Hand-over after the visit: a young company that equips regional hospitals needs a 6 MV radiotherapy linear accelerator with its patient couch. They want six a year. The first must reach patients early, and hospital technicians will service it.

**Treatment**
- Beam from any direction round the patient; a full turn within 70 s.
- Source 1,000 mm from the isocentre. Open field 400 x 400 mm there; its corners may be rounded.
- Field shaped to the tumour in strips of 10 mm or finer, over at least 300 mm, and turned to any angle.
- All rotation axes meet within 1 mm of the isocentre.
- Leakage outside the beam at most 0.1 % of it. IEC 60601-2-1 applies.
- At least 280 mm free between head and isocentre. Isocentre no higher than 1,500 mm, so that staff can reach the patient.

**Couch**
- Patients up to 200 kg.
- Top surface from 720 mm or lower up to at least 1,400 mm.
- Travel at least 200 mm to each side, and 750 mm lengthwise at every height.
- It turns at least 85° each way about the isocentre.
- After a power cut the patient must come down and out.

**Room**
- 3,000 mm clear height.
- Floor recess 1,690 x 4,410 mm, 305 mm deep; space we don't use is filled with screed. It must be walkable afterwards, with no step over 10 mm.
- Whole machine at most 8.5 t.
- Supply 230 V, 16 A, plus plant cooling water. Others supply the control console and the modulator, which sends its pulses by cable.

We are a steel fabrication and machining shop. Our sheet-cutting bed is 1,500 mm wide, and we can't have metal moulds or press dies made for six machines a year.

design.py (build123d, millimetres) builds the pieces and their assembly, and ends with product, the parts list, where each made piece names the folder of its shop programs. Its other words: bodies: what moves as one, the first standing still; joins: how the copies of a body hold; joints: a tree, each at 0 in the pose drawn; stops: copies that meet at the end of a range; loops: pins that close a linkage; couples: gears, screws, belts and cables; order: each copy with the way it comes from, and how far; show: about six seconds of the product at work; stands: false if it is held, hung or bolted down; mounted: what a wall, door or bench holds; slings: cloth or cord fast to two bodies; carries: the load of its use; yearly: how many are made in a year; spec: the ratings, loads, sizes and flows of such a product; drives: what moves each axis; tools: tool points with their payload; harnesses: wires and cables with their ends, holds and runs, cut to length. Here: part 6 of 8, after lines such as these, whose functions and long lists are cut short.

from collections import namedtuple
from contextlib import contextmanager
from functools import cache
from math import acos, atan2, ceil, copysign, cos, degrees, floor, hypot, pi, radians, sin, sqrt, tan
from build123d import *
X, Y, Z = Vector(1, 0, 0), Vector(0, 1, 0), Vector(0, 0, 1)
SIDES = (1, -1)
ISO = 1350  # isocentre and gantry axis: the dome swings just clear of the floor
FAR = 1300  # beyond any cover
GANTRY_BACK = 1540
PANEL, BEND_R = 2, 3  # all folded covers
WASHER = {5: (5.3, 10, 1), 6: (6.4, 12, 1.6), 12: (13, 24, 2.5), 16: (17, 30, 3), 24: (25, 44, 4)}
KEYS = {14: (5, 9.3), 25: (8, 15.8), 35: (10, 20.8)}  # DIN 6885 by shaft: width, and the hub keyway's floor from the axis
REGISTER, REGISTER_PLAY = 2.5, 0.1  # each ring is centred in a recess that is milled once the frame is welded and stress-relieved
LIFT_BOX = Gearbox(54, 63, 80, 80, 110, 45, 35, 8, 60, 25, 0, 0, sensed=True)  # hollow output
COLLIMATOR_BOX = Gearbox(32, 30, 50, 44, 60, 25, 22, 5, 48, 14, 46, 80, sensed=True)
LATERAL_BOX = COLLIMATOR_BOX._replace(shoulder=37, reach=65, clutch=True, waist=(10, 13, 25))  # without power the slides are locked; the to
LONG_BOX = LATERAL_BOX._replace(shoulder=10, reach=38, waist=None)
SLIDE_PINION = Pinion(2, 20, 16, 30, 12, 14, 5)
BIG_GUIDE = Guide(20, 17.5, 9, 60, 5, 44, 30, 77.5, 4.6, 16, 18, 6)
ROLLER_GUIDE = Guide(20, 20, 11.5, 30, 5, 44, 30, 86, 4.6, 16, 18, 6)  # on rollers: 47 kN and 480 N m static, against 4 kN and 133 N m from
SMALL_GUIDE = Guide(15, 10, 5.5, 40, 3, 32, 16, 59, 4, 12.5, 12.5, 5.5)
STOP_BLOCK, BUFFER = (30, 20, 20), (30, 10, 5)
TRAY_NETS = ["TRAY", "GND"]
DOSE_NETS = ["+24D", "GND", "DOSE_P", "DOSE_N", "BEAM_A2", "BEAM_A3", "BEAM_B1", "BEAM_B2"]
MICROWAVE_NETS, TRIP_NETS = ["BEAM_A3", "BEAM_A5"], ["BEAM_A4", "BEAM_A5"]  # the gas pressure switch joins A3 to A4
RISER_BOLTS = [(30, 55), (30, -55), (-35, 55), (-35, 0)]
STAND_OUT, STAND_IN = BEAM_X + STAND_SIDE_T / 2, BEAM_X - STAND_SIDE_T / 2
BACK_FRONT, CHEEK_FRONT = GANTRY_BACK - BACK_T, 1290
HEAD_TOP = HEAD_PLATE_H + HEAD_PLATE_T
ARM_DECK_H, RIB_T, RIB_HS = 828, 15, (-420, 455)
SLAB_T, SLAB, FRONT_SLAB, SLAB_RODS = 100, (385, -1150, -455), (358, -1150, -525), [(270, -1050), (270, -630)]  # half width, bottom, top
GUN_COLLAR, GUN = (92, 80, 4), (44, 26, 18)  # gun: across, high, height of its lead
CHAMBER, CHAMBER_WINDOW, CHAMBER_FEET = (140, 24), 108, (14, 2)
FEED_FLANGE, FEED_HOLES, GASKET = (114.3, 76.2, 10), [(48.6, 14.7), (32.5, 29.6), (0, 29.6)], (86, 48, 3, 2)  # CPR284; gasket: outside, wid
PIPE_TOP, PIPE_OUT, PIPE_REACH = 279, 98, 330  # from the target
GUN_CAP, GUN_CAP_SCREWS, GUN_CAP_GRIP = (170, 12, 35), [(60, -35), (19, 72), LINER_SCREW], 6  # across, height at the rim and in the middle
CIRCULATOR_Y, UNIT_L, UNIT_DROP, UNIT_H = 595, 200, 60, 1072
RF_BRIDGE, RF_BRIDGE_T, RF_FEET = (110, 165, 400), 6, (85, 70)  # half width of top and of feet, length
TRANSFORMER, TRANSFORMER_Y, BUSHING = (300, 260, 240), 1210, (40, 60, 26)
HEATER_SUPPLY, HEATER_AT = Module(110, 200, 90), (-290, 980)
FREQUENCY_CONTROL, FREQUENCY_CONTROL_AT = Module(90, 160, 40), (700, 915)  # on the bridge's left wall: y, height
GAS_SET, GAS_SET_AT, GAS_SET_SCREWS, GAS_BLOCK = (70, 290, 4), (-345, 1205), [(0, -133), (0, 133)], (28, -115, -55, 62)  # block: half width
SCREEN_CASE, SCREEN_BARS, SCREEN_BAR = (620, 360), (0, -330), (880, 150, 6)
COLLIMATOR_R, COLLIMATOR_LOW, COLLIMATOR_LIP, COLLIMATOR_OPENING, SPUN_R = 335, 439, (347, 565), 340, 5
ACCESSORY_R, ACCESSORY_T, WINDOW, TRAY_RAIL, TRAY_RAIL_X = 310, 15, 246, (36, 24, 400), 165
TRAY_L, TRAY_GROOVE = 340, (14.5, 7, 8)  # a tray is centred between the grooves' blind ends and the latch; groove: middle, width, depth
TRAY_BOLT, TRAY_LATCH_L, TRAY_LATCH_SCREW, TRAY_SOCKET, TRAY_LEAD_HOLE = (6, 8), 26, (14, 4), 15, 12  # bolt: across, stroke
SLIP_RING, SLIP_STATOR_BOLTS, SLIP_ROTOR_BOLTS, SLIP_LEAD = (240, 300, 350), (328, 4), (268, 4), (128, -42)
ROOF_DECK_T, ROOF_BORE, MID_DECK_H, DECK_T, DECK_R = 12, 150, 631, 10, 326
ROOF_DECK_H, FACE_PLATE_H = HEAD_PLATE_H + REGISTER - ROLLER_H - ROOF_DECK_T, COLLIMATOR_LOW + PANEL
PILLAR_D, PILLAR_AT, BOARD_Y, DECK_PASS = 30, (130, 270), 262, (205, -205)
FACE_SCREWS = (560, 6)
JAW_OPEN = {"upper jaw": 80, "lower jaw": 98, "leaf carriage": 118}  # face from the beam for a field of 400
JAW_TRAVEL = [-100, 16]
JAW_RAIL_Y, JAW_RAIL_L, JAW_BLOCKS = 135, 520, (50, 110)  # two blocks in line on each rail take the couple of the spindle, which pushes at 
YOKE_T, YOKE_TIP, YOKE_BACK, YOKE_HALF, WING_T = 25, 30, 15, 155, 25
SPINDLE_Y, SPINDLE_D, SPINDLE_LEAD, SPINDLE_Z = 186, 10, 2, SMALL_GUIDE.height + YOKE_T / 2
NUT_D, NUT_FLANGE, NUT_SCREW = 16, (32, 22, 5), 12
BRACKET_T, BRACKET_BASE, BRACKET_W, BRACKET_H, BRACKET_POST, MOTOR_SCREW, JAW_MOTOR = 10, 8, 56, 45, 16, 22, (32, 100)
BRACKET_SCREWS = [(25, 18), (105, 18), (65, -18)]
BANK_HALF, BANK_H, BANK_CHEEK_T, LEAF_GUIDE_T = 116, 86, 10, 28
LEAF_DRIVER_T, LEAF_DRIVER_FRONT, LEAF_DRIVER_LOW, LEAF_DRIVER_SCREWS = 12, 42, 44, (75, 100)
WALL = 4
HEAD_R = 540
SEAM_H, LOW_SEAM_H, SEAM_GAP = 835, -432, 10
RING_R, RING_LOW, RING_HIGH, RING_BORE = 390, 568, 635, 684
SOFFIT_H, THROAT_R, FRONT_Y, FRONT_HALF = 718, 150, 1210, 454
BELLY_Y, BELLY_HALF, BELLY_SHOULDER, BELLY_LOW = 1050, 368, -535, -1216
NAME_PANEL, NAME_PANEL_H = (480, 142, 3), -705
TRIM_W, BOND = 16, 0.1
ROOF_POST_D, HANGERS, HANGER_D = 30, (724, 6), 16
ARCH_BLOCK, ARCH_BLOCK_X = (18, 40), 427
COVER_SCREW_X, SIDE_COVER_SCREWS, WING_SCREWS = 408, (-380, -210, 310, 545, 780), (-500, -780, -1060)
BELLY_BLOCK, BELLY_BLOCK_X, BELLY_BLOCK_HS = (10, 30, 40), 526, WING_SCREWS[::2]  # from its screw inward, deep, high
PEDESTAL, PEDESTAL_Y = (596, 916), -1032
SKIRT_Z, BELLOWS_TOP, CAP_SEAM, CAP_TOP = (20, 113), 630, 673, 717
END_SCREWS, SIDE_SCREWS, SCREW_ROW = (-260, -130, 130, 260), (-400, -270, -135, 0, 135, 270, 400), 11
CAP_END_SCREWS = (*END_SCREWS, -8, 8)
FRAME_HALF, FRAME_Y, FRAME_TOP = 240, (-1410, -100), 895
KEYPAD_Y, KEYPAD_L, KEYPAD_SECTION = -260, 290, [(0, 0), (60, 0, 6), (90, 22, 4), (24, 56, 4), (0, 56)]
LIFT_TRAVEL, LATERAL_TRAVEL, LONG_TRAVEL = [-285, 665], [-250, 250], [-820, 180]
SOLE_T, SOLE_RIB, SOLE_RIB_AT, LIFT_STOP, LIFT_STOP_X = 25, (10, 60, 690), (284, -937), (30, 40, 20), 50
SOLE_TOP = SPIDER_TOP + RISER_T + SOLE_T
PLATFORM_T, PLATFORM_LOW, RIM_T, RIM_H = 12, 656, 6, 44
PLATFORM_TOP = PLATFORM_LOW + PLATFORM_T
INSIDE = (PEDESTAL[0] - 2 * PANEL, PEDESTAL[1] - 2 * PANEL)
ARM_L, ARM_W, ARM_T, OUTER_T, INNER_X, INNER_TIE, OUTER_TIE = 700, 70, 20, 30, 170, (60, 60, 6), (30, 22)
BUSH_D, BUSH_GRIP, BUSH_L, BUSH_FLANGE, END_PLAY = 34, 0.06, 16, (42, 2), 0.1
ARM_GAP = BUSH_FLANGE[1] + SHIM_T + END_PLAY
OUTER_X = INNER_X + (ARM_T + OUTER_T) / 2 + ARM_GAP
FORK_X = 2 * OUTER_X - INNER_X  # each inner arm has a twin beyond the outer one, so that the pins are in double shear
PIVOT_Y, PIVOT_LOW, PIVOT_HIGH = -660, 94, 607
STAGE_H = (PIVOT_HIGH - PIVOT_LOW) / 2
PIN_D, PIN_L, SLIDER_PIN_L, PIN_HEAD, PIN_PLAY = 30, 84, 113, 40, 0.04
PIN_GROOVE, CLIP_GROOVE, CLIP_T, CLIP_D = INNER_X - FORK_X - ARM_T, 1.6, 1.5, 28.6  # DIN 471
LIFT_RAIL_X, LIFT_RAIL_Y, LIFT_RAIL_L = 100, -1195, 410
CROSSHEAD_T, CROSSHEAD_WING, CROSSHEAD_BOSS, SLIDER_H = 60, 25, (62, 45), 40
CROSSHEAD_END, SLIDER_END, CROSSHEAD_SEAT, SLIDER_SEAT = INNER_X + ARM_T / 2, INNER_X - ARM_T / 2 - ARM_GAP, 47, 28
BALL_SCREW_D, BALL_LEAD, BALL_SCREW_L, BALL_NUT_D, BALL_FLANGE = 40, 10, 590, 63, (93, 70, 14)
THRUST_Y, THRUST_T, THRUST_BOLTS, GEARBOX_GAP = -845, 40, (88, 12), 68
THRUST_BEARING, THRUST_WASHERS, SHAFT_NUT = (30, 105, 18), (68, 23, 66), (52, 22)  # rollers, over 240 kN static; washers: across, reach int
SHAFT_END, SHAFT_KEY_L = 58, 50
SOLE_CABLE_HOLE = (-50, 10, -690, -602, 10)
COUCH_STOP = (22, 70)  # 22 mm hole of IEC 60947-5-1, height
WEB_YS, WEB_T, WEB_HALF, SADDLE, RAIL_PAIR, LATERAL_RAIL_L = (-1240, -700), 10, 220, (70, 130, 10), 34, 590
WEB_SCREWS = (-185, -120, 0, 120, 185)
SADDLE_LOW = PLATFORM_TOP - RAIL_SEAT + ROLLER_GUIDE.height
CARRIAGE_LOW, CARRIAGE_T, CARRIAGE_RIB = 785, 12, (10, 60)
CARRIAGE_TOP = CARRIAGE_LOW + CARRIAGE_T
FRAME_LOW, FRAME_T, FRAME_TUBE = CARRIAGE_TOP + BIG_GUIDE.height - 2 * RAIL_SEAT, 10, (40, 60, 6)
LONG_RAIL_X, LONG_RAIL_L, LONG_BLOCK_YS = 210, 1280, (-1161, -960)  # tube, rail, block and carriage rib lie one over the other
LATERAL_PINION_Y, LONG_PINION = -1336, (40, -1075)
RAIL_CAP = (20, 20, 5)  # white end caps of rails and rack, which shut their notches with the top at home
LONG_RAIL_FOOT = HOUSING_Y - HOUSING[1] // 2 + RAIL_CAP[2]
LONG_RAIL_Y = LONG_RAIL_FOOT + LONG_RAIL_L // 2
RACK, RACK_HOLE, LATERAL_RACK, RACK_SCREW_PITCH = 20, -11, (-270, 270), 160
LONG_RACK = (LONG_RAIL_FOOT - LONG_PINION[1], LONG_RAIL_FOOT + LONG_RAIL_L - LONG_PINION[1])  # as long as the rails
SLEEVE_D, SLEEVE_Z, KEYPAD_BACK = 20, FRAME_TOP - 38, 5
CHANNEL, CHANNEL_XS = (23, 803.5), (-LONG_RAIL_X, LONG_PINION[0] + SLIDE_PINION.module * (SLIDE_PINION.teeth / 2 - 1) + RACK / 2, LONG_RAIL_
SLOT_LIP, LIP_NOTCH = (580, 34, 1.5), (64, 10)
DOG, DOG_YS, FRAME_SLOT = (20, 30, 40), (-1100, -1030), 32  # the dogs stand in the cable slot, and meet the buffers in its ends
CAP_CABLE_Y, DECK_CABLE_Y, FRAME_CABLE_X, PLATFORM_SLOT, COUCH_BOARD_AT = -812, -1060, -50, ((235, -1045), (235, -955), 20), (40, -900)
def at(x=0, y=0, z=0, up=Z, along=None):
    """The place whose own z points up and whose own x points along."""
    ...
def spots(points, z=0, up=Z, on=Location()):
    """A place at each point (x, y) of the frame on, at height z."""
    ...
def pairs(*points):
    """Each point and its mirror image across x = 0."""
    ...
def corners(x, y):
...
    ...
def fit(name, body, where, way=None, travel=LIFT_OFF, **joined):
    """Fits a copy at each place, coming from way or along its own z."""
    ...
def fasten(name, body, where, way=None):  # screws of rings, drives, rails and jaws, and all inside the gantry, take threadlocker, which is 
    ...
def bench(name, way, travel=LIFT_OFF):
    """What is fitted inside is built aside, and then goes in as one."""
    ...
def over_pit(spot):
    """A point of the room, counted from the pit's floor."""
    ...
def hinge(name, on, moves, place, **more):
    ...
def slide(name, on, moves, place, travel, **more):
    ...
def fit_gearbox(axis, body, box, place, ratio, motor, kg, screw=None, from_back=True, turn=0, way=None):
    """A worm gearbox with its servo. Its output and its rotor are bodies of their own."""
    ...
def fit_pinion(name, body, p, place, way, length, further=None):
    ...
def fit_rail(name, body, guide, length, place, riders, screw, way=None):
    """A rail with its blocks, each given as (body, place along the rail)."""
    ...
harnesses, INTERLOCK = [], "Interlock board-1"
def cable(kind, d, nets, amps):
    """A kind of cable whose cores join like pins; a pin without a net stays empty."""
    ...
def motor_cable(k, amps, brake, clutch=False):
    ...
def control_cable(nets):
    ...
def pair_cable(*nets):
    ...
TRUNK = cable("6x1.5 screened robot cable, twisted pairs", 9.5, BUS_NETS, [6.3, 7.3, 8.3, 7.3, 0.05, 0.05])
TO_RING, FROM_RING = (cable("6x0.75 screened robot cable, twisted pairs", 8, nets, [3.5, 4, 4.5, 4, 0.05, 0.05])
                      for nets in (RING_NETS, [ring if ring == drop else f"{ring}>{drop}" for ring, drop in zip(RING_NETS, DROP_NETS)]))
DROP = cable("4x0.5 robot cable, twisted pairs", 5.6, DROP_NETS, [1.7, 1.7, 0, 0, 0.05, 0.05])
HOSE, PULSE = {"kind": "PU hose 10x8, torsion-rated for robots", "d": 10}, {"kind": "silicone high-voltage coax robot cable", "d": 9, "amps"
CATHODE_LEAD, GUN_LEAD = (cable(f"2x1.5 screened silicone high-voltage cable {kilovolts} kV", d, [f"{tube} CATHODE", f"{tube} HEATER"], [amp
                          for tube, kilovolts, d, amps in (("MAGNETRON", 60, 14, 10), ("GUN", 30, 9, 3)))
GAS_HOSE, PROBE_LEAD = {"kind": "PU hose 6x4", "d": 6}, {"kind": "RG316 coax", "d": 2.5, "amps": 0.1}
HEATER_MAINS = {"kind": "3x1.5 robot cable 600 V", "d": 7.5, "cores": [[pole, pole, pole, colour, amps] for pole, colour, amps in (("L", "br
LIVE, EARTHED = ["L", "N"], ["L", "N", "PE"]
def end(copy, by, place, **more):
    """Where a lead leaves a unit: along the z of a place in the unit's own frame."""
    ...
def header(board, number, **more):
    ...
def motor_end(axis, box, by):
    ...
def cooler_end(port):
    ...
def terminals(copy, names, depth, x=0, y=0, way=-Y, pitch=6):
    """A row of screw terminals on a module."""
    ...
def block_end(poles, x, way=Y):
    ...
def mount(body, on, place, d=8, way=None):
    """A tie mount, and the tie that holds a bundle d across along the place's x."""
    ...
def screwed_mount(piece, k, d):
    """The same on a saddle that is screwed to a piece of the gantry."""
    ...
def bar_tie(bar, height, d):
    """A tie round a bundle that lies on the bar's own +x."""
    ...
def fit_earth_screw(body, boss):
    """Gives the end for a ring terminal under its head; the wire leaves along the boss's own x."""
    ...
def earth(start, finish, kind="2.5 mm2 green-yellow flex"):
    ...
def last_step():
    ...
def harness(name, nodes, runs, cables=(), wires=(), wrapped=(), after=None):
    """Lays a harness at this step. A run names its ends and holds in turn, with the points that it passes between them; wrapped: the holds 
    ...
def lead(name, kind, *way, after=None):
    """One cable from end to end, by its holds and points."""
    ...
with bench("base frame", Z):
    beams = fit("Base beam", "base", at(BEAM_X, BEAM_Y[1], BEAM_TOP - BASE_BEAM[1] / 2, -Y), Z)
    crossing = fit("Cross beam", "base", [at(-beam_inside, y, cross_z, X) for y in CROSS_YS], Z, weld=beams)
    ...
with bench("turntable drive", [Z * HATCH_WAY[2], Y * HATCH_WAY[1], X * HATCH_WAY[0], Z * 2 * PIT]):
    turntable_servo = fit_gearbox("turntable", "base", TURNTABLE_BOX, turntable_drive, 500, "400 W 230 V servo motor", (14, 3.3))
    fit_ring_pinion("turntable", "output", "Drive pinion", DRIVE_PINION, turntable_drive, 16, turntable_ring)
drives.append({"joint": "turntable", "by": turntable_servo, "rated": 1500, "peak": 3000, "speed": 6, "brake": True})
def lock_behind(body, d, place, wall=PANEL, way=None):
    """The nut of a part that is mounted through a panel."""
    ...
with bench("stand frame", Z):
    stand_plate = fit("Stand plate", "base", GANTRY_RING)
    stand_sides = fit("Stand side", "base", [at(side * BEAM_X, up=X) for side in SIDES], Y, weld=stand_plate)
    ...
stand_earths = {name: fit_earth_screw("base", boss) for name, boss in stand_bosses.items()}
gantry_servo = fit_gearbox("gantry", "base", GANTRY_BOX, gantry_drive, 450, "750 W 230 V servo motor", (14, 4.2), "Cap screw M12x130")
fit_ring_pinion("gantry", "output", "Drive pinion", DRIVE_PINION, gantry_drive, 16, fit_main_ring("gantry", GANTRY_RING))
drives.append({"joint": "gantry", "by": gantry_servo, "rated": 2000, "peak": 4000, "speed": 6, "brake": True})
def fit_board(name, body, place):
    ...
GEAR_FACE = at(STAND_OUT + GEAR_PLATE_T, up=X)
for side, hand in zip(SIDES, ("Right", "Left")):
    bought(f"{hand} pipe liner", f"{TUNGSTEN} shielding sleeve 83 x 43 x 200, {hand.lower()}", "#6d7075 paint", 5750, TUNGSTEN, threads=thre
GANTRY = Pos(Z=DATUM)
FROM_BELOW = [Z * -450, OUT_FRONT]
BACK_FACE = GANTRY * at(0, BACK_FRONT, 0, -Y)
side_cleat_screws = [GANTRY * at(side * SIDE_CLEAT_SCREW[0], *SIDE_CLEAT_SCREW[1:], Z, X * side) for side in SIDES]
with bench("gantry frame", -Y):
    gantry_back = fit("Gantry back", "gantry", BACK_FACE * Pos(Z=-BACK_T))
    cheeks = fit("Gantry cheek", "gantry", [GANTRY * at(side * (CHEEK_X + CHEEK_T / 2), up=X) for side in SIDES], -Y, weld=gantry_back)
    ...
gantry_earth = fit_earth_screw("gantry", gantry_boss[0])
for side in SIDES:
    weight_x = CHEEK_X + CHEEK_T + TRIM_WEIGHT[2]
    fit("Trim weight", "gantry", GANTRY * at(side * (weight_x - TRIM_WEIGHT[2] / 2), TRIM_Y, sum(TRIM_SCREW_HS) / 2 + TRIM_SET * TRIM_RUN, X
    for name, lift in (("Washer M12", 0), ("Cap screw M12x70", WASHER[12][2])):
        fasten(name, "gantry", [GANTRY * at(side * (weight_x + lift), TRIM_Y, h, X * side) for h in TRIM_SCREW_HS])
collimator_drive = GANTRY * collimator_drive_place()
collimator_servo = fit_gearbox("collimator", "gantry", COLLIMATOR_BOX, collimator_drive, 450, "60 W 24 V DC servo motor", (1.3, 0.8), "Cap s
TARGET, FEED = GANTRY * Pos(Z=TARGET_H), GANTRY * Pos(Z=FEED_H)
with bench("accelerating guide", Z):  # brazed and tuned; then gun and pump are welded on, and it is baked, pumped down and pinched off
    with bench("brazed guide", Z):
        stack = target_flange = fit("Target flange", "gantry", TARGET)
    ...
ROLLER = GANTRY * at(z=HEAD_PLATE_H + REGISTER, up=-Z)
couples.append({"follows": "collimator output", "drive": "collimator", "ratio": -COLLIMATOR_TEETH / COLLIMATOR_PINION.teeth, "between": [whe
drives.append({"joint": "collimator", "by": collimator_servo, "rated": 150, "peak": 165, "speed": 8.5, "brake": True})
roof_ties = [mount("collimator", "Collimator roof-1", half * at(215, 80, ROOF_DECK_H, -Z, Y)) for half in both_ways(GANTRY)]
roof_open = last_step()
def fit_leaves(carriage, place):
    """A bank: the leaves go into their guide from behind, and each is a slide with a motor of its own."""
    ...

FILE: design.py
def fit_stage(stage):
    """Two opposed beam blocks on one pair of rails, each with its own spindle drive."""
    face = JAW_OPEN[stage] - JAW_TRAVEL[1]
    halves = dict(zip((f"{stage} 1", f"{stage} 2"), both_ways(GANTRY * stage_frames()[stage])))
    riders = [(body, side * (face + x)) for body, side in zip(halves, SIDES) for x in JAW_BLOCKS]
    for side in SIDES:
        fit_rail("Jaw", "collimator", SMALL_GUIDE, JAW_RAIL_L, halves[f"{stage} 1"] * Pos(0, side * JAW_RAIL_Y), riders, "Cap screw M3x12")
    for body, half in halves.items():
        bracket, jaw, out = half * bracket_place(stage), half * Pos(face), heading(half, X)
        motor = bracket * at(-BRACKET_T, 0, SPINDLE_Z, X)
        holder = fit("Spindle bracket", "collimator", bracket)[0]
        fasten("Cap screw M5x16", "collimator", spots(BRACKET_SCREWS, BRACKET_BASE, on=bracket))
        with bench(body, heading(half)):
            yoke = fit("Jaw yoke", body, jaw)[0]
            if stage == "leaf carriage":
                fit_leaves(body, jaw)
            else:
                fit("Jaw", body, jaw, -out)
            fasten(f"Cap screw M8x{25 if stage == 'leaf carriage' else 30}", body, [jaw * screw * Pos(Z=YOKE_BACK) for screw in jaw_screws()])
            runner = fit("Spindle nut", body, jaw * nut_seat())[0]
            fasten("Cap screw M3x12", body, spots(pairs((NUT_SCREW, 0)), NUT_FLANGE[2], on=jaw * nut_seat()))
        fasten("Cap screw M3x30", body, spots(yoke_screws(), SMALL_GUIDE.height + YOKE_T, on=jaw))
        put(unit := [lay("Spindle motor", "collimator", motor), lay("Spindle", f"{body} spindle", motor)], -out)
        fasten("Cap screw M4x12", "collimator", spots(pairs((MOTOR_SCREW, 0)), -4, -Z, motor))
        slide(body, "collimator", body, jaw * at(up=X), JAW_TRAVEL)
        hinge(f"{body} spindle", "collimator", f"{body} spindle", motor)
        couples.append({"follows": f"{body} spindle", "drive": body, "ratio": -360 / SPINDLE_LEAD, "between": [unit[1], runner]})
        stops.extend({"joint": body, "at": end, "between": [meets, holder]} for end, meets in zip(JAW_TRAVEL, (yoke, runner)))
        drives.append({"joint": body, "by": unit, "rated": 500, "peak": 900, "speed": 7, "brake": False})


with bench("jaws", -Z):
    fit("Jaw deck", "collimator", GANTRY * Pos(Z=MID_DECK_H))
    fit_stage("upper jaw")
    fit_stage("lower jaw")
    fit("Lower pillar", "collimator", spots(corners(*PILLAR_AT), MID_DECK_H, -Z, GANTRY))
    fasten("Cap screw M10x30", "collimator", spots(corners(*PILLAR_AT), MID_DECK_H + DECK_T, on=GANTRY))
fasten("Cap screw M10x30", "collimator", spots(corners(*PILLAR_AT[::-1]), MID_DECK_H, -Z, GANTRY))
with bench("leaf unit", -Z):
    face_plate = fit("Face plate", "collimator", GANTRY * Pos(Z=FACE_PLATE_H))
    fit_stage("leaf carriage")
    for board in collimator_boards():
        fit_board("Motion board", "collimator", GANTRY * board)
    fit("Crosshair window", "collimator", GANTRY * at(z=FACE_PLATE_H, up=-Z), glue=face_plate)
fasten("Sunk screw M10x30", "collimator", spots(corners(*PILLAR_AT), FACE_PLATE_H, -Z, GANTRY))
fit_board("Motion board", "gantry", GANTRY * gantry_board_place())


# The bundle that twists along the gantry's axis, and the leads on the arm
def on_gantry(x, y, h):
    return point(GANTRY, x, y, h)


ARM_BOARD, PLUG = "Motion board-3", "Micro-Fit 2x3"
PAIR_PLUG = "Micro-Fit 2x1"
pipe_out, pipe_in = (end(f"Cooling pipe-{k}", "fitting", at(0, PIPE_REACH, PIPE_OUT, Y)) for k in (1, 2))
flows = [{"of": "water", "bar": 4, "bore": 6, **{mouth: over_pit(pipe["at"] - pipe["out"] * 5) for mouth, pipe in (("in", pipe_in), ("out", pipe_out))}}]
harness("Gantry bundle", {
    "interlock": header(INTERLOCK, 6), "board": header(ARM_BOARD, 1), "socket": end("Pulse socket-1", "mould", at(z=-20, up=-Z)),
    "transformer": end("Pulse transformer-1", "mould", at(TRANSFORMER[0] / 2, 40, 130, X)), "pump": cooler_end("out"), "tank": cooler_end("back"),
    "stand": stand_earths["gantry"], "gantry": gantry_earth, "guide": pipe_in, "magnetron": end("Magnetron-1", "fitting", at(-72, 20, 0, -X)),
    "block": block_end(EARTHED, 72, -Y), "heater": terminals("Heater supply-1", EARTHED, 30, -20), "dose": header(INTERLOCK, 12),
    "chamber": end("Monitor chamber-1", "lead", at(-15, 1.5 - CHAMBER[0] / 2, CHAMBER[1] / 2, -Y)), "arm": mount("gantry", "Arm deck-1", GANTRY * at(-200, 680, ARM_DECK_H, along=Y), 6),
    "slot": mount("gantry", "Collimator motor stator-1", collimator_drive * at(74, COLLIMATOR_BOX.centres, -(COLLIMATOR_BOX.depth + COLLIMATOR_BOX.motor) / 2, -Z, Vector(0.5, 1)), 6, [Z * 15, X * -150, Z * FAR]),
    "guard": header(INTERLOCK, 14), "gas": end("Gas set-1", PAIR_PLUG, at(GAS_BLOCK[0], GAS_BLOCK[1] + 15, 35, X), keyed="by label and cut length"),
    "plate": mount("base", "Gear plate-1", GEAR_FACE * at(2344, 875, along=Y), 16), "side": mount("base", stand_sides[0], at(STAND_IN, 2560, 900, -X, Z), 17),
    "hoses": mount("base", stand_sides[1], at(-STAND_IN, 2400, 850, X, Z), 17), "join": {"at": Vector(0, 2505, ISO - 170), "along": Z},
    "fixed": bar_tie(stand_bar, 90, 27), "turning": bar_tie(axis_bar, 75, 27), "rib": bar_tie(riser_bars[:1], 70, 27), "deck": bar_tie(riser_bars[1:], 70, 27),
    "right": mount("gantry", "Arm deck-1", GANTRY * at(270, 1180, ARM_DECK_H, along=Y)), "left": screwed_mount("Arm deck", 0, 20),
    "top": screwed_mount("Circulator", 0, 10)},
    [["interlock", (510, 2344, 1000), "plate", (440, 2370, 740), (400, 2480, 740), "side", (200, 2530, 1050), "join"],
     ["pump", (-200, 2150, 620), "hoses"], ["tank", (-250, 2330, 640), "hoses", (-200, 2460, 1030), "join"],
     ["socket", (-480, 2450, 1450), (-300, 2400, 1150), (-120, 2450, 1060), "join"],
     ["stand", "side"], ["deck", on_gantry(105, 1450, 975), on_gantry(215, 1370, 890), "gantry"],
     ["join", "fixed"], ["fixed", "turning"], ["turning", on_gantry(0, 1335, 140), on_gantry(0, 1440, 430), "rib", on_gantry(0, 1455, 800), "deck"],
     ["deck", on_gantry(110, 1440, 1000), on_gantry(250, 1320, 970), "transformer"], ["deck", on_gantry(120, 1450, 960), on_gantry(280, 1340, 870), "right", on_gantry(262, 1020, 930), on_gantry(246, 900, 960), "board"],
     ["deck", on_gantry(-110, 1450, 980), on_gantry(-230, 1340, 880), "left", on_gantry(-190, 975, 1010), "magnetron"], ["left", on_gantry(-110, 975, 1115), "top", "guide"],
     ["block", "plate"], ["dose", (510, 2420, 1000), "plate"], ["left", "heater"], ["left", "arm", on_gantry(-145, 510, 895), "slot", on_gantry(-18, 215, 885), "chamber"],
     ["guard", (515, 2395, 1010), "plate"], ["left", "gas"]],
    [(TRUNK, "interlock", "board"), (HEATER_MAINS, "block", "heater"), (control_cable(DOSE_NETS), "dose", "chamber"), (PULSE, "socket", "transformer"), (HOSE, "pump", "guide"), (HOSE, "magnetron", "tank"),
     (pair_cable(*MICROWAVE_NETS), "guard", "gas")],
    [earth("stand.1", "gantry.1", "6 mm2 green-yellow robot flex, torsion-rated")], wrapped=["turning"])
lead("Guide hose", HOSE, pipe_out, on_gantry(115, 500, 1110), on_gantry(140, 610, UNIT_H), end("Circulator-1", "fitting", at(FEED_FLANGE[0] / 2, -60, 0, X)))
lead("Heater lead", cable("4x1.5 cable", 8, ["MAGNETRON+", "MAGNETRON-", "GUN+", "GUN-"], [9, 9, 3, 3]), terminals("Heater supply-1", "1234", 60, -HEATER_SUPPLY.width / 2, 20, -X),
     terminals("Pulse transformer-1", "1234", 60, -120, -TRANSFORMER[1] / 2))
lead("Gas hose", GAS_HOSE, end("Gas set-1", "fitting", at(-14, GAS_BLOCK[1], 48, -Y)), on_gantry(-330, 1010, 915), mount("gantry", "Heater supply-1", GANTRY * heater_place() * at(0, 100, HEATER_SUPPLY.depth, along=Y), 6),
     on_gantry(-270, 790, 980), on_gantry(-170, 760, 1070), end("Circulator-1", "fitting", circulator_tap("gas")))
for tap, y, way in (("forward", 85, (-128, 780, 1040)), ("reflected", 20, (-135, 665, 1015))):
    lead(f"Probe {tap}", PROBE_LEAD, end("Circulator-1", "SMA", circulator_tap(tap), keyed="by label"), on_gantry(*way), end("Frequency control-1", "SMA", at(FREQUENCY_CONTROL.width / 2, y, 22, X), keyed="by label"))
lead("Reflected power trip", pair_cable(*TRIP_NETS), end("Gas set-1", PAIR_PLUG, at(14, GAS_BLOCK[1], 48, -Y), keyed="by label and cut length"), on_gantry(-250, 1015, 925), on_gantry(-160, 930, 940),
     end("Frequency control-1", PAIR_PLUG, at(25, FREQUENCY_CONTROL.height, 20, Y)))
lead("Heater control", DROP, end("Frequency control-1", PLUG, at(-25, FREQUENCY_CONTROL.height, 20, Y)), end("Heater supply-1", PLUG, at(-HEATER_SUPPLY.width / 2, 55, 40, -X)))
lead("Tuner lead", motor_cable(2, 0.5, False), header(ARM_BOARD, 7), on_gantry(240, 930, 925),
     mount("gantry", "Microwave bridge-1", GANTRY * at(RF_BRIDGE[0] + RF_BRIDGE_T, 970, 975, X, Z), 6), on_gantry(100, 940, 1115), end("Magnetron-1", "Micro-Fit 2x4", at(21, 20, 85, X)))
lead("Magnetron hose", HOSE, end("Circulator-1", "fitting", at(FEED_FLANGE[0] / 2, 60, 0, X)), on_gantry(160, 835, UNIT_H), end("Magnetron-1", "fitting", at(72, 20, 0, X)))
lead("Cathode lead", CATHODE_LEAD, end("Pulse transformer-1", "mould", at(0, -BUSHING[1], TRANSFORMER[2] + 12, -Y)), end("Magnetron-1", "mould", at(0, 120, 8, Y)))
lead("Gun lead", GUN_LEAD, end("Pulse transformer-1", "mould", at(60, -TRANSFORMER[1] / 2, 220, -Y)), on_gantry(55, 980, 1120), on_gantry(45, 860, 1145),
     screwed_mount("Circulator", 1, 9), on_gantry(80, 430, 1225),
     screwed_mount("Upper shield", 0, 9), on_gantry(8, 122, 1342), end("Electron gun-1", "mould", at(0, GUN[0] / 2, GUN[2], Y)))
lead("Collimator motor", motor_cable(1, 3, True), header(ARM_BOARD, 6), on_gantry(295, 800, 900), mount("gantry", "Arm deck-1", GANTRY * at(270, 640, ARM_DECK_H, along=Y), 6),
     on_gantry(220, 500, 870), mount("gantry", head_plate[0], GANTRY * at(56, 460, HEAD_TOP), 6), motor_end("Collimator", COLLIMATOR_BOX, "Micro-Fit 2x4"))
lead("Screen lead", DROP, header(ARM_BOARD, 5), on_gantry(290, 1010, 895), mount("gantry", "Arm deck-1", GANTRY * at(320, 1180, ARM_DECK_H, along=Y), 6), on_gantry(270, 1420, 820),
     mount("gantry", gantry_back[0], BACK_FACE * at(200, 580, along=Y), 6, [Y * -1000, X * FAR]), on_gantry(160, 1420, 400), end("Screen-1", PLUG, at(100, 130, 22, Y)))
harness("Head leads", {
    "j4": header(ARM_BOARD, 4), "j2": header(ARM_BOARD, 2), "j3": header(ARM_BOARD, 3), "pump": end("Ion pump-1", PLUG, at(15, 30, 35, Y)),
    "j9": header(ARM_BOARD, 9), "lamp": end("Field lamp-1", "lead", at(z=-20, up=-Z)),
    "j10": header(ARM_BOARD, 10), "control": end("Frequency control-1", PLUG, at(-25, 0, 20, -Y)), "front": mount("gantry", "Arm deck-1", GANTRY * at(0, 545, ARM_DECK_H), 6),
    "ring": end("Slip ring stator-1", "lead", at(14, -163, 0, -Z)), "chamber": end("Monitor chamber-1", "lead", at(0, -CHAMBER[0] / 2, CHAMBER[1] / 2, -Y)),
    "deck": mount("gantry", "Arm deck-1", GANTRY * at(210, 680, ARM_DECK_H, along=Y), 16), "slot": mount("gantry", "Collimator gear case-1", collimator_drive * at(0, 36, -COLLIMATOR_BOX.depth, -Z, Y), 14, [Z * 15, X * 120, Z * FAR])},
    [["j4", on_gantry(215, 905, 935), on_gantry(200, 790, 885), "deck"], ["j2", on_gantry(225, 835, 915), "deck"], ["j3", on_gantry(212, 860, 915), "deck"], ["deck", on_gantry(190, 520, 1000), on_gantry(90, 430, 1190), "pump"],
     ["deck", on_gantry(150, 500, 900), "slot", on_gantry(14, 200, 900), "ring"], ["slot", on_gantry(-3, 215, 880), "chamber"],
     ["j9", on_gantry(270, 840, 935), "deck"], ["slot", "lamp"],
     ["j10", on_gantry(255, 870, 925), "deck"], ["deck", on_gantry(160, 570, 850), "front", on_gantry(-125, 590, 875), "control"]],
    [(TO_RING, "j4", "ring"), (DROP, "j2", "chamber"), (DROP, "j3", "pump"), (DROP, "j10", "control"), (pair_cable("+24B", "LOW4"), "j9", "lamp")])

# Each half of the collimator has its board
for k, half in enumerate(both_ways(GANTRY)):
    board, name, motor_plug = f"Motion board-{k + 1}", "AB"[k], at(z=-JAW_MOTOR[1], up=-Z)
    lead(f"Leaf carriage {name}", motor_cable(1, 1.2, False), header(board, 6), point(half, -85, 235, 515), point(half, -120, 205, 495), end(f"Spindle motor-{5 + k}", "Micro-Fit 2x4", motor_plug))
    lead(f"Lower jaw {name}", motor_cable(2, 1.2, False), header(board, 7), point(half, 50, 240, 570), point(half, 130, 220, 598), end(f"Spindle motor-{4 - k}", "Micro-Fit 2x4", motor_plug))
    lead(f"Leaf bank {name}", DROP, header(board, 3), point(half, 40, 260, 540), point(half, 120, 200, 540), end(f"Leaf driver-{k + 1}", PLUG, at(55, BANK_HALF, BANK_H + LEAF_DRIVER_T / 2, Y)))
    lead(f"Upper jaw {name}", motor_cable(3, 1.2, False), header(board, 8), point(half, 75, 220, 530), point(half, 160, 200, 560), point(half, 195, 195, MID_DECK_H), end(f"Spindle motor-{2 - k}", "Micro-Fit 2x4", motor_plug))
    lead(f"Slip ring {name}", FROM_RING, end("Slip ring rotor-1", "lead", ROLLER.inverse() * half * at(*SLIP_LEAD, ROOF_DECK_H + ROOF_DECK_T, -Z)), point(half, 175, -30, 705), roof_ties[k],
         point(half, 214, 205, MID_DECK_H), point(half, 180, 220, 555), point(half, 95, 245, 535), header(board, 5), after=roof_open)
collimator_wired = last_step()


# Gantry covers
made("ABS V0", "#e9e4d6 gloss plastic", "Dome", "Hood", "Head cover", "Arch cover", "Screen cover", "Belly cover", "Arch block", "Belly block")
made(SHEET_ALLOY, WHITE, "Right side cover", "Left side cover", "Back wing")
made("rubber EPDM", "black rubber", "Dome trim", "Hood trim", "Belly trim")
made("acrylic", "#177d80 plastic", "Name panel")
bought("Belly post", "hexagon spacer 19 x 46, male M10 and female M5", "zinc steel", 115, threads=threads(10, 15, [at()], male=True) + threads(5, 15, [at(z=BACK_FRONT - 4 * SLAB_T - BELLY_Y - WALL)]))
belly_face, accessory = GANTRY * at(0, BELLY_Y, 0, -Y), GANTRY * at(z=COLLIMATOR_LOW, up=-Z)
arch_blocks = pattern(corners(ARCH_BLOCK_X, 50), [Pos(0, h) for h in SCREEN_BARS])
with bench("arch cover", [Y * -200, *FROM_BELOW]):
    arch = fit("Screen cover", "gantry", GANTRY)
    fit("Arch cover", "gantry", GANTRY, glue=arch)
    fit("Arch block", "gantry", [GANTRY * at(x, FRONT_Y + WALL, h, Y) for x, h in arch_blocks], glue=arch)
fasten("Cap screw M5x20", "gantry", [GANTRY * at(x, CHEEK_FRONT, h, Y) for x, h in arch_blocks])
fit("Belly post", "gantry", spots(belly_screws(), 4 * SLAB_T, on=BACK_FACE))

with bench("belly cover", -Y):
    belly = fit("Belly cover", "gantry", GANTRY)
    fit("Belly trim", "gantry", GANTRY * Pos(Z=LOW_SEAM_H), glue=belly)
    fit("Belly block", "gantry", [GANTRY * at(side * BELLY_BLOCK_X, GANTRY_BACK, h, Z * side, X * side) for side in SIDES for h in BELLY_BLOCK_HS], Y, glue=belly)
fasten("Sunk screw M5x16", "gantry", spots(belly_screws(), on=belly_face))
fit("Name panel", "gantry", belly_face * Pos(0, NAME_PANEL_H, BOND), glue=belly)  # on tape, which peels off to bare the screws
fit("Head cover", "gantry", GANTRY, FROM_BELOW)
fasten("Button screw M5x12", "gantry", spots(bolt_circle(*HANGERS, 0), RING_LOW, -Z, GANTRY), FROM_BELOW)
fit("Collimator cover", "collimator", GANTRY * Pos(Z=FACE_PLATE_H), -Z)
fit("Pilot lens", "collimator", GANTRY * Pos(Z=FACE_PLATE_H) * pilot_lens_seat(), glue=["Collimator cover-1"])
accessory_plate = fit("Accessory plate", "collimator", accessory)
fasten("Sunk screw M6x25", "collimator", spots(bolt_circle(*FACE_SCREWS, 0), ACCESSORY_T, on=accessory))
right_rail, left_rail = (half * at(TRAY_RAIL_X, 0, ACCESSORY_T, -Y) for half in both_ways(accessory))
with bench("tray rail", -Z):
    fit("Tray rail", "collimator", right_rail)
    tray_seat = right_rail * tray_latch_seat()
    put(tray_latch := [lay("Tray latch", "collimator", tray_seat), lay("Tray bolt", "tray latch", tray_seat)], X)
    fasten("Cap screw M4x12", "collimator", spots(pairs(TRAY_LATCH_SCREW), 4, on=tray_seat))
slide("tray latch", "collimator", "tray latch", tray_seat, [0, TRAY_BOLT[1]], holds_by=tray_latch)
stops.extend({"joint": "tray latch", "at": stroke, "between": tray_latch} for stroke in (0, TRAY_BOLT[1]))
lead("Tray switch", cable("2x0.14 cable", 3.2, TRAY_NETS, [0.01] * 2), header("Motion board-2", 11), on_gantry(70, -232, 515), on_gantry(180, -190, 500), on_gantry(*tray_lead_spot(), FACE_PLATE_H + DECK_T),
     end("Tray latch-1", "JST PH 2", at(0, TRAY_GROOVE[0] - 1, TRAY_SOCKET, Y)), after=collimator_wired)  # a tray that is not home holds the bolt back, and the controller allows neither motion nor beam
fit("Left tray rail", "collimator", left_rail, -Z)
for half in both_ways(accessory):
    fasten("Sunk screw M6x35", "collimator", spots(tray_rail_screws(), ACCESSORY_T + TRAY_RAIL[1], on=half * Pos(TRAY_RAIL_X)))
fit("Pull loop", "collimator", accessory * pull_loop_place(), glue=accessory_plate)
for side, hand in zip(SIDES, ("Right", "Left")):
    fit(f"{hand} side cover", "gantry", GANTRY, X * side)
    fit("Back wing", "gantry", GANTRY * at(0, GANTRY_BACK + PANEL / 2, 0, Y * -side, X * side), X * side)
    fasten("Button screw M6x12", "gantry", [GANTRY * at(side * COVER_SCREW_X, GANTRY_BACK + PANEL, h, Y) for h in SIDE_COVER_SCREWS + WING_SCREWS])
    fasten("Button screw M5x12", "gantry", [GANTRY * at(side * BELLY_BLOCK_X, GANTRY_BACK + PANEL, h, Y) for h in BELLY_BLOCK_HS])
fasten("Button screw M6x12", "gantry", side_cleat_screws)
for hand in ("Right", "Left"):
    fit(f"{hand} pipe liner", "gantry", TARGET, Z, 2 * LIFT_OFF)
fit("Gun cap", "gantry", GANTRY * Pos(Z=gun_cap_h()))
fasten("Cap screw M6x16", "gantry", spots(pairs(*GUN_CAP_SCREWS), gun_cap_h() + GUN_CAP_GRIP, on=GANTRY))
for cover, trims in (("Hood", pairs((HEAD_R + 2 - TRIM_W / 2, 0))), ("Dome", [(0, 0)])):
    with bench(cover.lower(), Z):
        shell = fit(cover, "gantry", GANTRY)
        fit(f"{cover} trim", "gantry", spots(trims, SEAM_H, on=GANTRY), -Z, glue=shell)
    for name, lift in (("Washer M6", 0), ("Button screw M6x16", WASHER[6][2])):
        fasten(name, "gantry", [GANTRY * screw * Pos(Z=lift) for screw in roof_screws(cover)])


# Scissor lift
made(STEEL, FRAME, "Couch sole", "Sole rib", "Lift stop", "Sole lug", "Platform lug", "Thrust plate", "Platform", "Side rim", "End rim", "Inner tie", "Outer tie")
made("structural steel S355", FRAME, "Lower inner arm", "Upper inner arm", "Outer arm")
made(STEEL, "blackened steel", "Slider bar", "Gearbox spacer")
made("alloy steel 42CrMo4", "blackened steel", "Crosshead", "Pivot pin", "Slider pin")  # the bar is bought quenched and tempered, which its name does not say
bought("Pivot bush", "flanged dry bearing ISO 3547 30x34x16, PTFE and bronze on steel, maintenance-free", "bronze", 32, "bronze")
bought("Shim pack", "shim rings DIN 988 30x42 of 0.1 to 1, picked at assembly to a pack of about 2", "steel", 11)
made(SHEET_ALLOY, WHITE, "Skirt", "Cap band", "Cap", "Carriage panel")
bought("Circlip", "circlip DIN 471 30x1.5", "blackened steel", 3, "spring steel", flexible=True)
THRUST = "double-direction axial roller and needle bearing ZARF30105"
bought("Thrust bearing", THRUST, "steel", 900)
bought("Thrust inner ring", THRUST, "steel", 1050)
bought("Shaft nut", "heavy precision lock nut M30x1.5, ZMA30/52, with two locking pegs", "blackened steel", 230, threads=threads(30, SHAFT_NUT[1], [at(z=SHAFT_NUT[1])], 1.5))
bought("Shaft key", "parallel key DIN 6885 B 8x7x50", "steel", 22)
BALL_SCREW = "ball screw 40 x 10 with flange nut and safety nut"
bought("Ball screw", BALL_SCREW, "steel", 5900, threads=threads(30, SHAFT_NUT[1] + 1, [at(z=REGISTER + THRUST_WASHERS[1] - THRUST_WASHERS[2])], 1.5, True))
bought("Ball nut", BALL_SCREW, "steel", 1500)
bought("Bellows", "pleated lift-table bellows 596 x 916 with a hook-and-loop seam", "#77716a fabric", 4500, "fabric")
slider_y = PIVOT_Y - scissor_span()
screw_line = at(0, THRUST_Y, PIVOT_LOW, -Y, Z)


def fit_bushes(body, seats, pivots, x=OUTER_X, thickness=OUTER_T, faces=SIDES):
    """A bush in each eye from each of its faces: 1 is the outer face."""
    for face in faces:
        for side in SIDES:
            fit("Pivot bush", body, [at(side * (x + face * thickness / 2), y, z, X * -side * face) for y, z in pivots], X * side * face, BUSH_L + 5, press=seats)


def fit_shims(body, pivots, inner=INNER_X + ARM_T / 2, outer=FORK_X - ARM_T / 2):
    """Slid in between the bushes' flanges and the faces at inner and outer, once the frames are nested."""
    for y, z in pivots:
        fit("Shim pack", body, [at(side * x, y, z, X * side * way) for side in SIDES for x, way in ((inner, 1), (outer, -1))], Y if y == PIVOT_Y else -Y, ARM_W)


def fit_pins(body, fork, pivots, inward=1):
    """Pins through both cheeks of a fork, set in retaining compound, with a circlip at the far side."""
    head = OUTER_X - inward * PIN_GROOVE / 2
    fit_shims(body, pivots)
    pins = fit("Pivot pin", body, [at(side * head, y, z, X * side * inward) for y, z in pivots for side in SIDES], travel=PIN_L + 5, glue=fork[:2])
    join("glue", pins, fork[2:])
    fit("Circlip", body, [place_of(pin) * at(z=PIN_GROOVE - 0.05, up=-Z) for pin in pins], travel=20)


def fit_stubs(name, body, bar, end, head):
    """A pin in each end of a bar, set in retaining compound and locked by a screw."""
    _, y, z = place_of(bar).position
    fit_shims(body, [(y, z)], end, head)
    fit(name, body, [at(side * head, y, z, X * side) for side in SIDES], glue=[bar])
    fasten("Set screw M6x16", body, spots(pin_locks(end), (PIN_D - PIN_PLAY) / 2 + 16, on=place_of(bar)))


def fit_arms(body, name, start, end):
    """Two arms welded to their tie. Gives the arms and their three pivots."""
    x, way = OUTER_X if name == "Outer arm" else INNER_X, Vector(0, end[0] - start[0], end[1] - start[1])
    pivots = [start, (start[0] + way.Y / 2, start[1] + way.Z / 2), end]
    with bench(body, Z):
        tie = fit("Outer tie" if x == OUTER_X else "Inner tie", body, at(*(Vector(0, *start) + way * 0.75), X, way))
        arms = [fit(name, body, at(side * x, *start, X, way), X * side, weld=tie)[0] for side in SIDES]
        if name == "Outer arm":
            fit_bushes(body, arms, pivots)
        elif name == "Upper inner arm":
            fit_bushes(body, arms, [end], x, ARM_T, [-1])
    return arms, pivots


def fit_twins(body, name, arms):
    """Makes a fork of each inner arm."""
    return arms + [fit(name, body, Pos(side * (FORK_X - INNER_X)) * place_of(arm), Z)[0] for side, arm in zip(SIDES, arms)]


def fit_stop(name, size, body, on, place):
    """A welded block whose own y points at what it stops."""
    return fit(name, body, place * Pos(0, -BUFFER[2] - size[1] / 2), weld=on)


def fit_buffer(size, body, block):
    return fit("Buffer", body, place_of(block[0]) * at(0, size[1] / 2, size[2] - BUFFER[1] / 2, Y), glue=block)[0]


with bench("couch sole", Z):
    sole = fit("Couch sole", "turntable", at(z=SOLE_TOP))
    sole_lugs = fit("Sole lug", "turntable", [at(side * OUTER_X, PIVOT_Y, PIVOT_LOW, X) for side in SIDES], Z, weld=sole)
    fit("Thrust plate", "turntable", screw_line, Z, weld=sole)
    sole_bar = fit("Tie bar", "turntable", at(SOLE_CABLE_HOLE[1] + 6, -622, SOLE_TOP, along=-X), weld=sole)
    couch_boss = fit("Earth boss", "turntable", at(120, -800, SOLE_TOP, along=Y), weld=sole)
    fit("Sole rib", "turntable", [at(side * SOLE_RIB_AT[0], SOLE_RIB_AT[1], SOLE_TOP + SOLE_RIB[1] / 2, -Y) for side in SIDES], Z, weld=sole)
    lift_stops = [(lift, fit_stop("Lift stop", LIFT_STOP, "turntable", sole, at(x, y, SOLE_TOP, along=X * side)))
                  for side, lift in zip(SIDES, LIFT_TRAVEL) for x, y in pairs((LIFT_STOP_X, PIVOT_Y - scissor_span(lift) - side * CROSSHEAD_T / 2))]
    fit_bushes("turntable", sole_lugs, [(PIVOT_Y, PIVOT_LOW)])
    stops += [{"joint": "lift", "at": lift, "between": ["Crosshead-1", fit_buffer(LIFT_STOP, "turntable", block)]} for lift, block in lift_stops]
    couch_earth = fit_earth_screw("turntable", couch_boss[0])
    couch_ties = {name: mount("turntable", "Sole rib-1", at(SOLE_RIB_AT[0] - SOLE_RIB[0] / 2, y, SOLE_TOP + 20, -X), 5) for name, y in (("edge1", -920), ("edge2", -1260))}
    for rail in lift_rails(SOLE_TOP, Z):
        fit_rail("Lift", "turntable", BIG_GUIDE, LIFT_RAIL_L, rail, [("crosshead", slider_y - LIFT_RAIL_Y)], "Cap screw M5x16")
    crosshead = at(0, slider_y, PIVOT_LOW, -Y)
    slider_screws = pattern(block_holes(BIG_GUIDE), [at(side * LIFT_RAIL_X, slider_y, along=Y) for side in SIDES])
    fit("Crosshead", "crosshead", crosshead, Z)
    fasten("Cap screw M5x55", "crosshead", spots(slider_screws, PIVOT_LOW + CROSSHEAD_WING))
    thrust_seat = screw_line * at(z=REGISTER, up=-Z)
    put([lay("Thrust bearing", "turntable", thrust_seat), lay("Thrust inner ring", "lift output", thrust_seat)], Y)
    fasten("Cap screw M8x35", "turntable", spots(bolt_circle(*THRUST_BOLTS), THRUST_BEARING[2], on=thrust_seat), [Y * 80, Z * 2 * LIFT_OFF])
    put([lay("Ball screw", "lift output", screw_line), lay("Ball nut", "crosshead", crosshead * Pos(Z=CROSSHEAD_T / 2))], -Y)
    fasten("Cap screw M8x30", "crosshead", spots(nut_screws(), CROSSHEAD_T / 2 + BALL_FLANGE[2], on=crosshead))
    fit("Shaft nut", "lift output", thrust_seat * Pos(Z=THRUST_WASHERS[2] - THRUST_WASHERS[1]))
    fit("Shaft key", "lift output", screw_line * at(KEYS[LIFT_BOX.shaft][1] - 7.3, 0, 5 + SHAFT_KEY_L / 2 - GEARBOX_GAP - SHAFT_END, X, Z))
    fit("Gearbox spacer", "turntable", spots(case_holes(LIFT_BOX), 0, -Z, screw_line))
    lift_servo = fit_gearbox("lift", "turntable", LIFT_BOX, screw_line * Pos(Z=-GEARBOX_GAP), 80, "750 W 230 V servo motor", (6.2, 4.2), "Cap screw M8x160", way=[Y * (SHAFT_END + 5), Z * CAP_TOP])
fasten("Cap screw M16x55", "turntable", spots(pattern(RISER_BOLTS, riser_places()), SOLE_TOP))
sole_bolted, middle_z = last_step(), PIVOT_LOW + STAGE_H
lower_inner, lower_inner_pivots = fit_arms("lower inner arms", "Lower inner arm", (PIVOT_Y, PIVOT_LOW), (slider_y, middle_z))
couch_ties["arm"] = mount("lower inner arms", lower_inner[1], place_of(lower_inner[1]) * at(280, 0, ARM_T / 2))
couch_ties["low"] = mount("lower inner arms", "Inner tie-1", place_of("Inner tie-1") * at(-INNER_TIE[0] / 2, 0, -85, -X, Z))
_, lower_outer_pivots = fit_arms("lower outer arms", "Outer arm", (slider_y, PIVOT_LOW), (PIVOT_Y, middle_z))
_, upper_outer_pivots = fit_arms("upper outer arms", "Outer arm", (PIVOT_Y, PIVOT_HIGH), (slider_y, middle_z))
lower_fork = fit_twins("lower inner arms", "Lower inner arm", lower_inner)
fit_pins("lower inner arms", lower_fork, lower_inner_pivots[1:])
fit_pins("lower inner arms", lower_fork, lower_inner_pivots[:1], -1)
fit_stubs("Pivot pin", "crosshead", "Crosshead-1", CROSSHEAD_END, FORK_X - ARM_T / 2)
upper_inner, upper_inner_pivots = fit_arms("upper inner arms", "Upper inner arm", (PIVOT_Y, middle_z), (slider_y, PIVOT_HIGH))
upper_fork = fit_twins("upper inner arms", "Upper inner arm", upper_inner)
fit_bushes("upper inner arms", upper_fork[2:], upper_inner_pivots[2:], FORK_X, ARM_T, [1])
fit_pins("upper inner arms", upper_fork, upper_inner_pivots[:2])
with bench("skirt", Z, CAP_TOP):
    fit("Skirt", "turntable", at(0, PEDESTAL_Y, SKIRT_Z[1]))
    fit("Stop button", "turntable", couch_stop := at(0, PEDESTAL_Y - PEDESTAL[1] / 2, COUCH_STOP[1], -Y))
    lock_behind("turntable", COUCH_STOP[0], couch_stop)
fasten("Button screw M4x8", "turntable", skirt_screws(PEDESTAL, SOLE_TOP - 10, PEDESTAL_Y))
with bench("platform", Z):
    platform = fit("Platform", "platform", at(z=PLATFORM_LOW))
    platform_lugs = fit("Platform lug", "platform", [at(side * x, PIVOT_Y, PIVOT_HIGH, X, -Y) for x in (INNER_X, FORK_X) for side in SIDES], -Z, weld=platform)
    side_rims = fit("Side rim", "platform", [at(side * (INSIDE[0] - RIM_T) / 2, PEDESTAL_Y, PLATFORM_TOP, X) for side in SIDES], Z, weld=platform)
    fit("End rim", "platform", [at(0, PEDESTAL_Y + side * INSIDE[1] / 2, PLATFORM_TOP, Y * side, X * -side) for side in SIDES], Z, weld=platform)
    for name, place in (("pivot", at(-20, -700, PLATFORM_LOW, -Z)), ("under", at(235, -880, PLATFORM_LOW, -Z, Y)), ("lateral", at(120, -1140, PLATFORM_TOP))):
        couch_ties[name] = mount("platform", platform[0], place)
    for rail in lift_rails(PLATFORM_LOW, -Z):
        fit_rail("Lift", "platform", BIG_GUIDE, LIFT_RAIL_L, rail, [("slider", slider_y - LIFT_RAIL_Y)], "Cap screw M5x16")
    fit("Slider bar", "slider", at(0, slider_y, PIVOT_HIGH, -Y), -Z)
    fasten("Cap screw M5x45", "slider", spots(slider_screws, PIVOT_HIGH - SLIDER_H / 2, -Z))
fit_pins("platform", platform_lugs, upper_outer_pivots[:1])
fit_stubs("Slider pin", "slider", "Slider bar-1", SLIDER_END, FORK_X + ARM_T / 2 + ARM_GAP)
slide("lift", "turntable", "platform", at(0, PIVOT_Y, PIVOT_HIGH), LIFT_TRAVEL)
slider_travel = [scissor_span() - scissor_span(lift) for lift in LIFT_TRAVEL]
slide("crosshead", "turntable", "crosshead", at(0, slider_y, PIVOT_LOW, Y), slider_travel)
slide("slider", "platform", "slider", at(0, slider_y, PIVOT_HIGH, Y), slider_travel)
for body, on, pivot in (("lower inner arms", "turntable", lower_inner_pivots[0]), ("lower outer arms", "lower inner arms", lower_inner_pivots[1]),
                        ("upper outer arms", "lower inner arms", lower_inner_pivots[2]), ("upper inner arms", "upper outer arms", upper_inner_pivots[1])):
    hinge(body, on, body, at(0, *pivot, X))
for between, pivot in ((["lower outer arms", "crosshead"], lower_outer_pivots[0]), (["upper inner arms", "lower outer arms"], upper_inner_pivots[0]),
                       (["upper outer arms", "platform"], upper_outer_pivots[0]), (["upper inner arms", "slider"], upper_inner_pivots[2])):
    loops.append({"between": between, "at": over_pit((0, *pivot)), "axis": X})
couples.append({"follows": "lift output", "drive": "crosshead", "ratio": 360 / BALL_LEAD, "between": ["Ball screw-1", "Ball nut-1"], "unit": True})
drives.append({"joint": "lift", "by": lift_servo, "rated": 5500, "peak": 7500, "speed": 30, "brake": True})  # the force with the couch down, the speed as it stands: both change with the height

# Lateral and long slides
made("structural steel S355", FRAME, "Carriage web")
made(STEEL, FRAME, "Saddle", "Carriage deck", "Carriage rib", "Stop dog")
made(STEEL, WHITE, "Frame floor", "Right frame tube", "Left frame tube", "Frame end")
made("steel C45", "steel", "Lateral rack", "Long rack")
bought("Couch top", "indexed radiotherapy couch top 2450 x 530 x 40 for 200 kg, 2 mm carbon skins on foam, with inserts", "#0c0c0e gloss paint", 13000, "carbon fibre")  # 0.9 g/cm2: it takes 3 % of the beam
made(ALLOY, BLACK, "Side rail", "Rail spacer")
made("rubber EPDM", "#e9e4d6 rubber", "Slot lip")
made("ABS", "#e9e4d6 plastic", "Front deck cover", "Rear deck cover", "Rail cap")
made(SHEET_ALLOY, WHITE, "Rear carriage panel", "Hole cover")
made("PA12", "#f1ece2 plastic", "Keypad housing", "Left keypad housing")
bought("Keypad", "CAN membrane keypad with enable and float keys and through terminals for a stop button, 24 V", "#c9cfdc plastic", 120, "PC")
bought("Cable sleeve", "nylon cable bushing 20 x 40", "black plastic", 3, "PA6")
bought("Hand grip", "gear lever handle 10 x 79 with M8 stud and cylindrical knob", "black plastic", 45, threads=threads(8, CARRIAGE_RIB[0], [at()], male=True))
rack_ratio = 360 / (pi * SLIDE_PINION.module * SLIDE_PINION.teeth)
for rail in lateral_rails():
    fit_rail("Lateral", "platform", ROLLER_GUIDE, LATERAL_RAIL_L, rail, [("carriage", 0)], "Cap screw M5x20", [X * FAR])
fit("Lateral rack", "platform", lateral_rack_place())
fasten("Cap screw M5x30", "platform", spots(rack_holes(*LATERAL_RACK), RACK / 2, on=lateral_rack_place()))
for side, travel in zip((-1, 1), LATERAL_TRAVEL):
    pad = fit("Buffer", "platform", at(side * (INSIDE[0] / 2 - RIM_T), WEB_YS[0], SADDLE_LOW + SADDLE[2] / 2, X * -side), Z, glue=side_rims)
    stops.append({"joint": "lateral", "at": travel, "between": ["Saddle-1", pad[0]]})
for y, which in zip(WEB_YS, ("rear", "front")):
    with bench(f"{which} saddle", Z):
        saddle = fit("Saddle", "carriage", at(0, y, SADDLE_LOW))
        web = fit("Carriage web", "carriage", at(0, y, SADDLE_LOW + SADDLE[2], -Y), Z, weld=saddle)
        if which == "front":
            saddle_bar = fit("Tie bar", "carriage", at(0, y - SADDLE[1] / 2, SADDLE_LOW + SADDLE[2] / 2, -Y), weld=saddle)
    for name, lift in (("Washer M5", 0), ("Button screw M5x16", WASHER[5][2])):
        fasten(name, "carriage", spots(saddle_screws(), SADDLE[2] + lift, on=place_of(saddle[0])))
fit("Cap", "platform", at(0, PEDESTAL_Y, CAP_TOP))
fasten("Button screw M4x8", "platform", edge_screws(PEDESTAL, CAP_SEAM + SCREW_ROW, CAP_END_SCREWS, y=PEDESTAL_Y))
couch_ties["web"] = mount("carriage", web[0], at(60, WEB_YS[1] - WEB_T / 2, 758, -Y), way=Z)
with bench("slides", Z):
    with bench("carriage", Z):
        carriage = fit("Carriage deck", "carriage", at(z=CARRIAGE_LOW))
        fit("Carriage rib", "carriage", [at(side * LONG_RAIL_X, sum(WEB_YS) / 2, CARRIAGE_LOW - CARRIAGE_RIB[1] / 2, -Y) for side in SIDES], -Z, weld=carriage)
        dogs = fit("Stop dog", "carriage", spots([(FRAME_CABLE_X, y) for y in DOG_YS], CARRIAGE_TOP), weld=carriage)
        mast = fit("Cable mast", "carriage", at(FRAME_CABLE_X, LONG_PINION[1], CARRIAGE_TOP, along=-Y), weld=carriage)
    fit_board("Motion board", "carriage", at(*COUCH_BOARD_AT, CARRIAGE_LOW, -Z, -X))
    lateral_tie, long_tie, keypad_tie = (mount("carriage", carriage[0], at(x, y, CARRIAGE_LOW, -Z, Y), d) for x, y, d in ((-90, -1110, 7), (-15, -1080, 7), (-70, -950, 6)))
    for axis, box, place, speed in (("lateral", LATERAL_BOX, lateral_drive_place(), 40), ("long", LONG_BOX, long_drive_place(), 78)):
        servo = fit_gearbox(axis, "carriage", box, place, 80, "60 W 24 V DC servo motor", (1.3, 0.8), "Cap screw M5x60", axis == "long", 180 * (axis == "lateral"))
        wheel = fit_pinion("Slide pinion", f"{axis} output", SLIDE_PINION, place * at(z=box.reach, up=-Z), heading(place), 6)
        couples.append({"follows": f"{axis} output", "drive": axis, "ratio": rack_ratio, "between": [wheel, f"{axis.capitalize()} rack-1"]})
        drives.append({"joint": axis, "by": servo, "rated": 400, "peak": 450, "speed": speed, "brake": True})
    carriage_open = last_step()
    with bench("long frame", Z):
        frame_floor = fit("Frame floor", "top", at(z=FRAME_LOW))
        tube_z = FRAME_TOP - FRAME_TUBE[1] / 2
        tubes = [fit(f"{hand} frame tube", "top", at(side * (FRAME_HALF - FRAME_TUBE[0] / 2), FRAME_Y[1] - FRAME_T, tube_z, -Y), Z, weld=frame_floor)[0]
                 for side, hand in zip(SIDES, ("Right", "Left"))]
        for y, way in zip(FRAME_Y, (-Y, Y)):
            join("weld", tubes, fit("Frame end", "top", at(0, y, tube_z, way), weld=frame_floor))
        for side, y, travel, dog in zip(SIDES, frame_slot_ends(), LONG_TRAVEL[::-1], dogs):
            pad = fit("Buffer", "top", at(FRAME_CABLE_X, y, FRAME_LOW + FRAME_T / 2, Y * side), Z, glue=frame_floor)
            stops.append({"joint": "long", "at": travel, "between": [pad[0], dog]})
        for side in SIDES:
            fit("Cable sleeve", "top", at(side * (FRAME_HALF - FRAME_TUBE[0]), KEYPAD_Y, SLEEVE_Z, X * -side), [X * -side * LIFT_OFF, Z * LIFT_OFF], glue=tubes)
        for rail in long_rails():
            fit_rail("Long", "top", BIG_GUIDE, LONG_RAIL_L, rail, [("carriage", y - LONG_RAIL_Y) for y in LONG_BLOCK_YS], "Cap screw M5x16")
        fit("Long rack", "top", long_rack_place(), -Z)
        fasten("Sunk screw M5x30", "top", spots(rack_holes(*LONG_RACK), -RACK / 2, -Z, long_rack_place()))
        for x, bar in zip(CHANNEL_XS, ("Long rail-2", "Long rack-1", "Long rail-1")):
            fit("Rail cap", "top", at(x, LONG_RAIL_FOOT, FRAME_LOW - RAIL_CAP[1] / 2, -Y), glue=[bar])
    fasten("Cap screw M5x16", "carriage", spots(long_block_screws(), CARRIAGE_LOW, -Z))  # 5 deep in threads of 6
fasten("Sunk screw M6x25", "carriage", spots([(x, y) for x in WEB_SCREWS for y in WEB_YS], CARRIAGE_TOP))
for side, name in zip(SIDES, ("Front deck cover", "Rear deck cover")):
    fit(name, "carriage", at(z=CARRIAGE_TOP), Y * side, FAR)
    fit("Slot lip", "platform", at(0, CAP_CABLE_Y, CAP_TOP, along=X * side), [Y * side * (LIP_NOTCH[1] + 2), X * FAR], glue=["Cap-1"])
    fit("Hole cover", "platform", at(0, LATERAL_PINION_Y, CAP_TOP, along=X * side), X, FAR, glue=["Cap-1"])
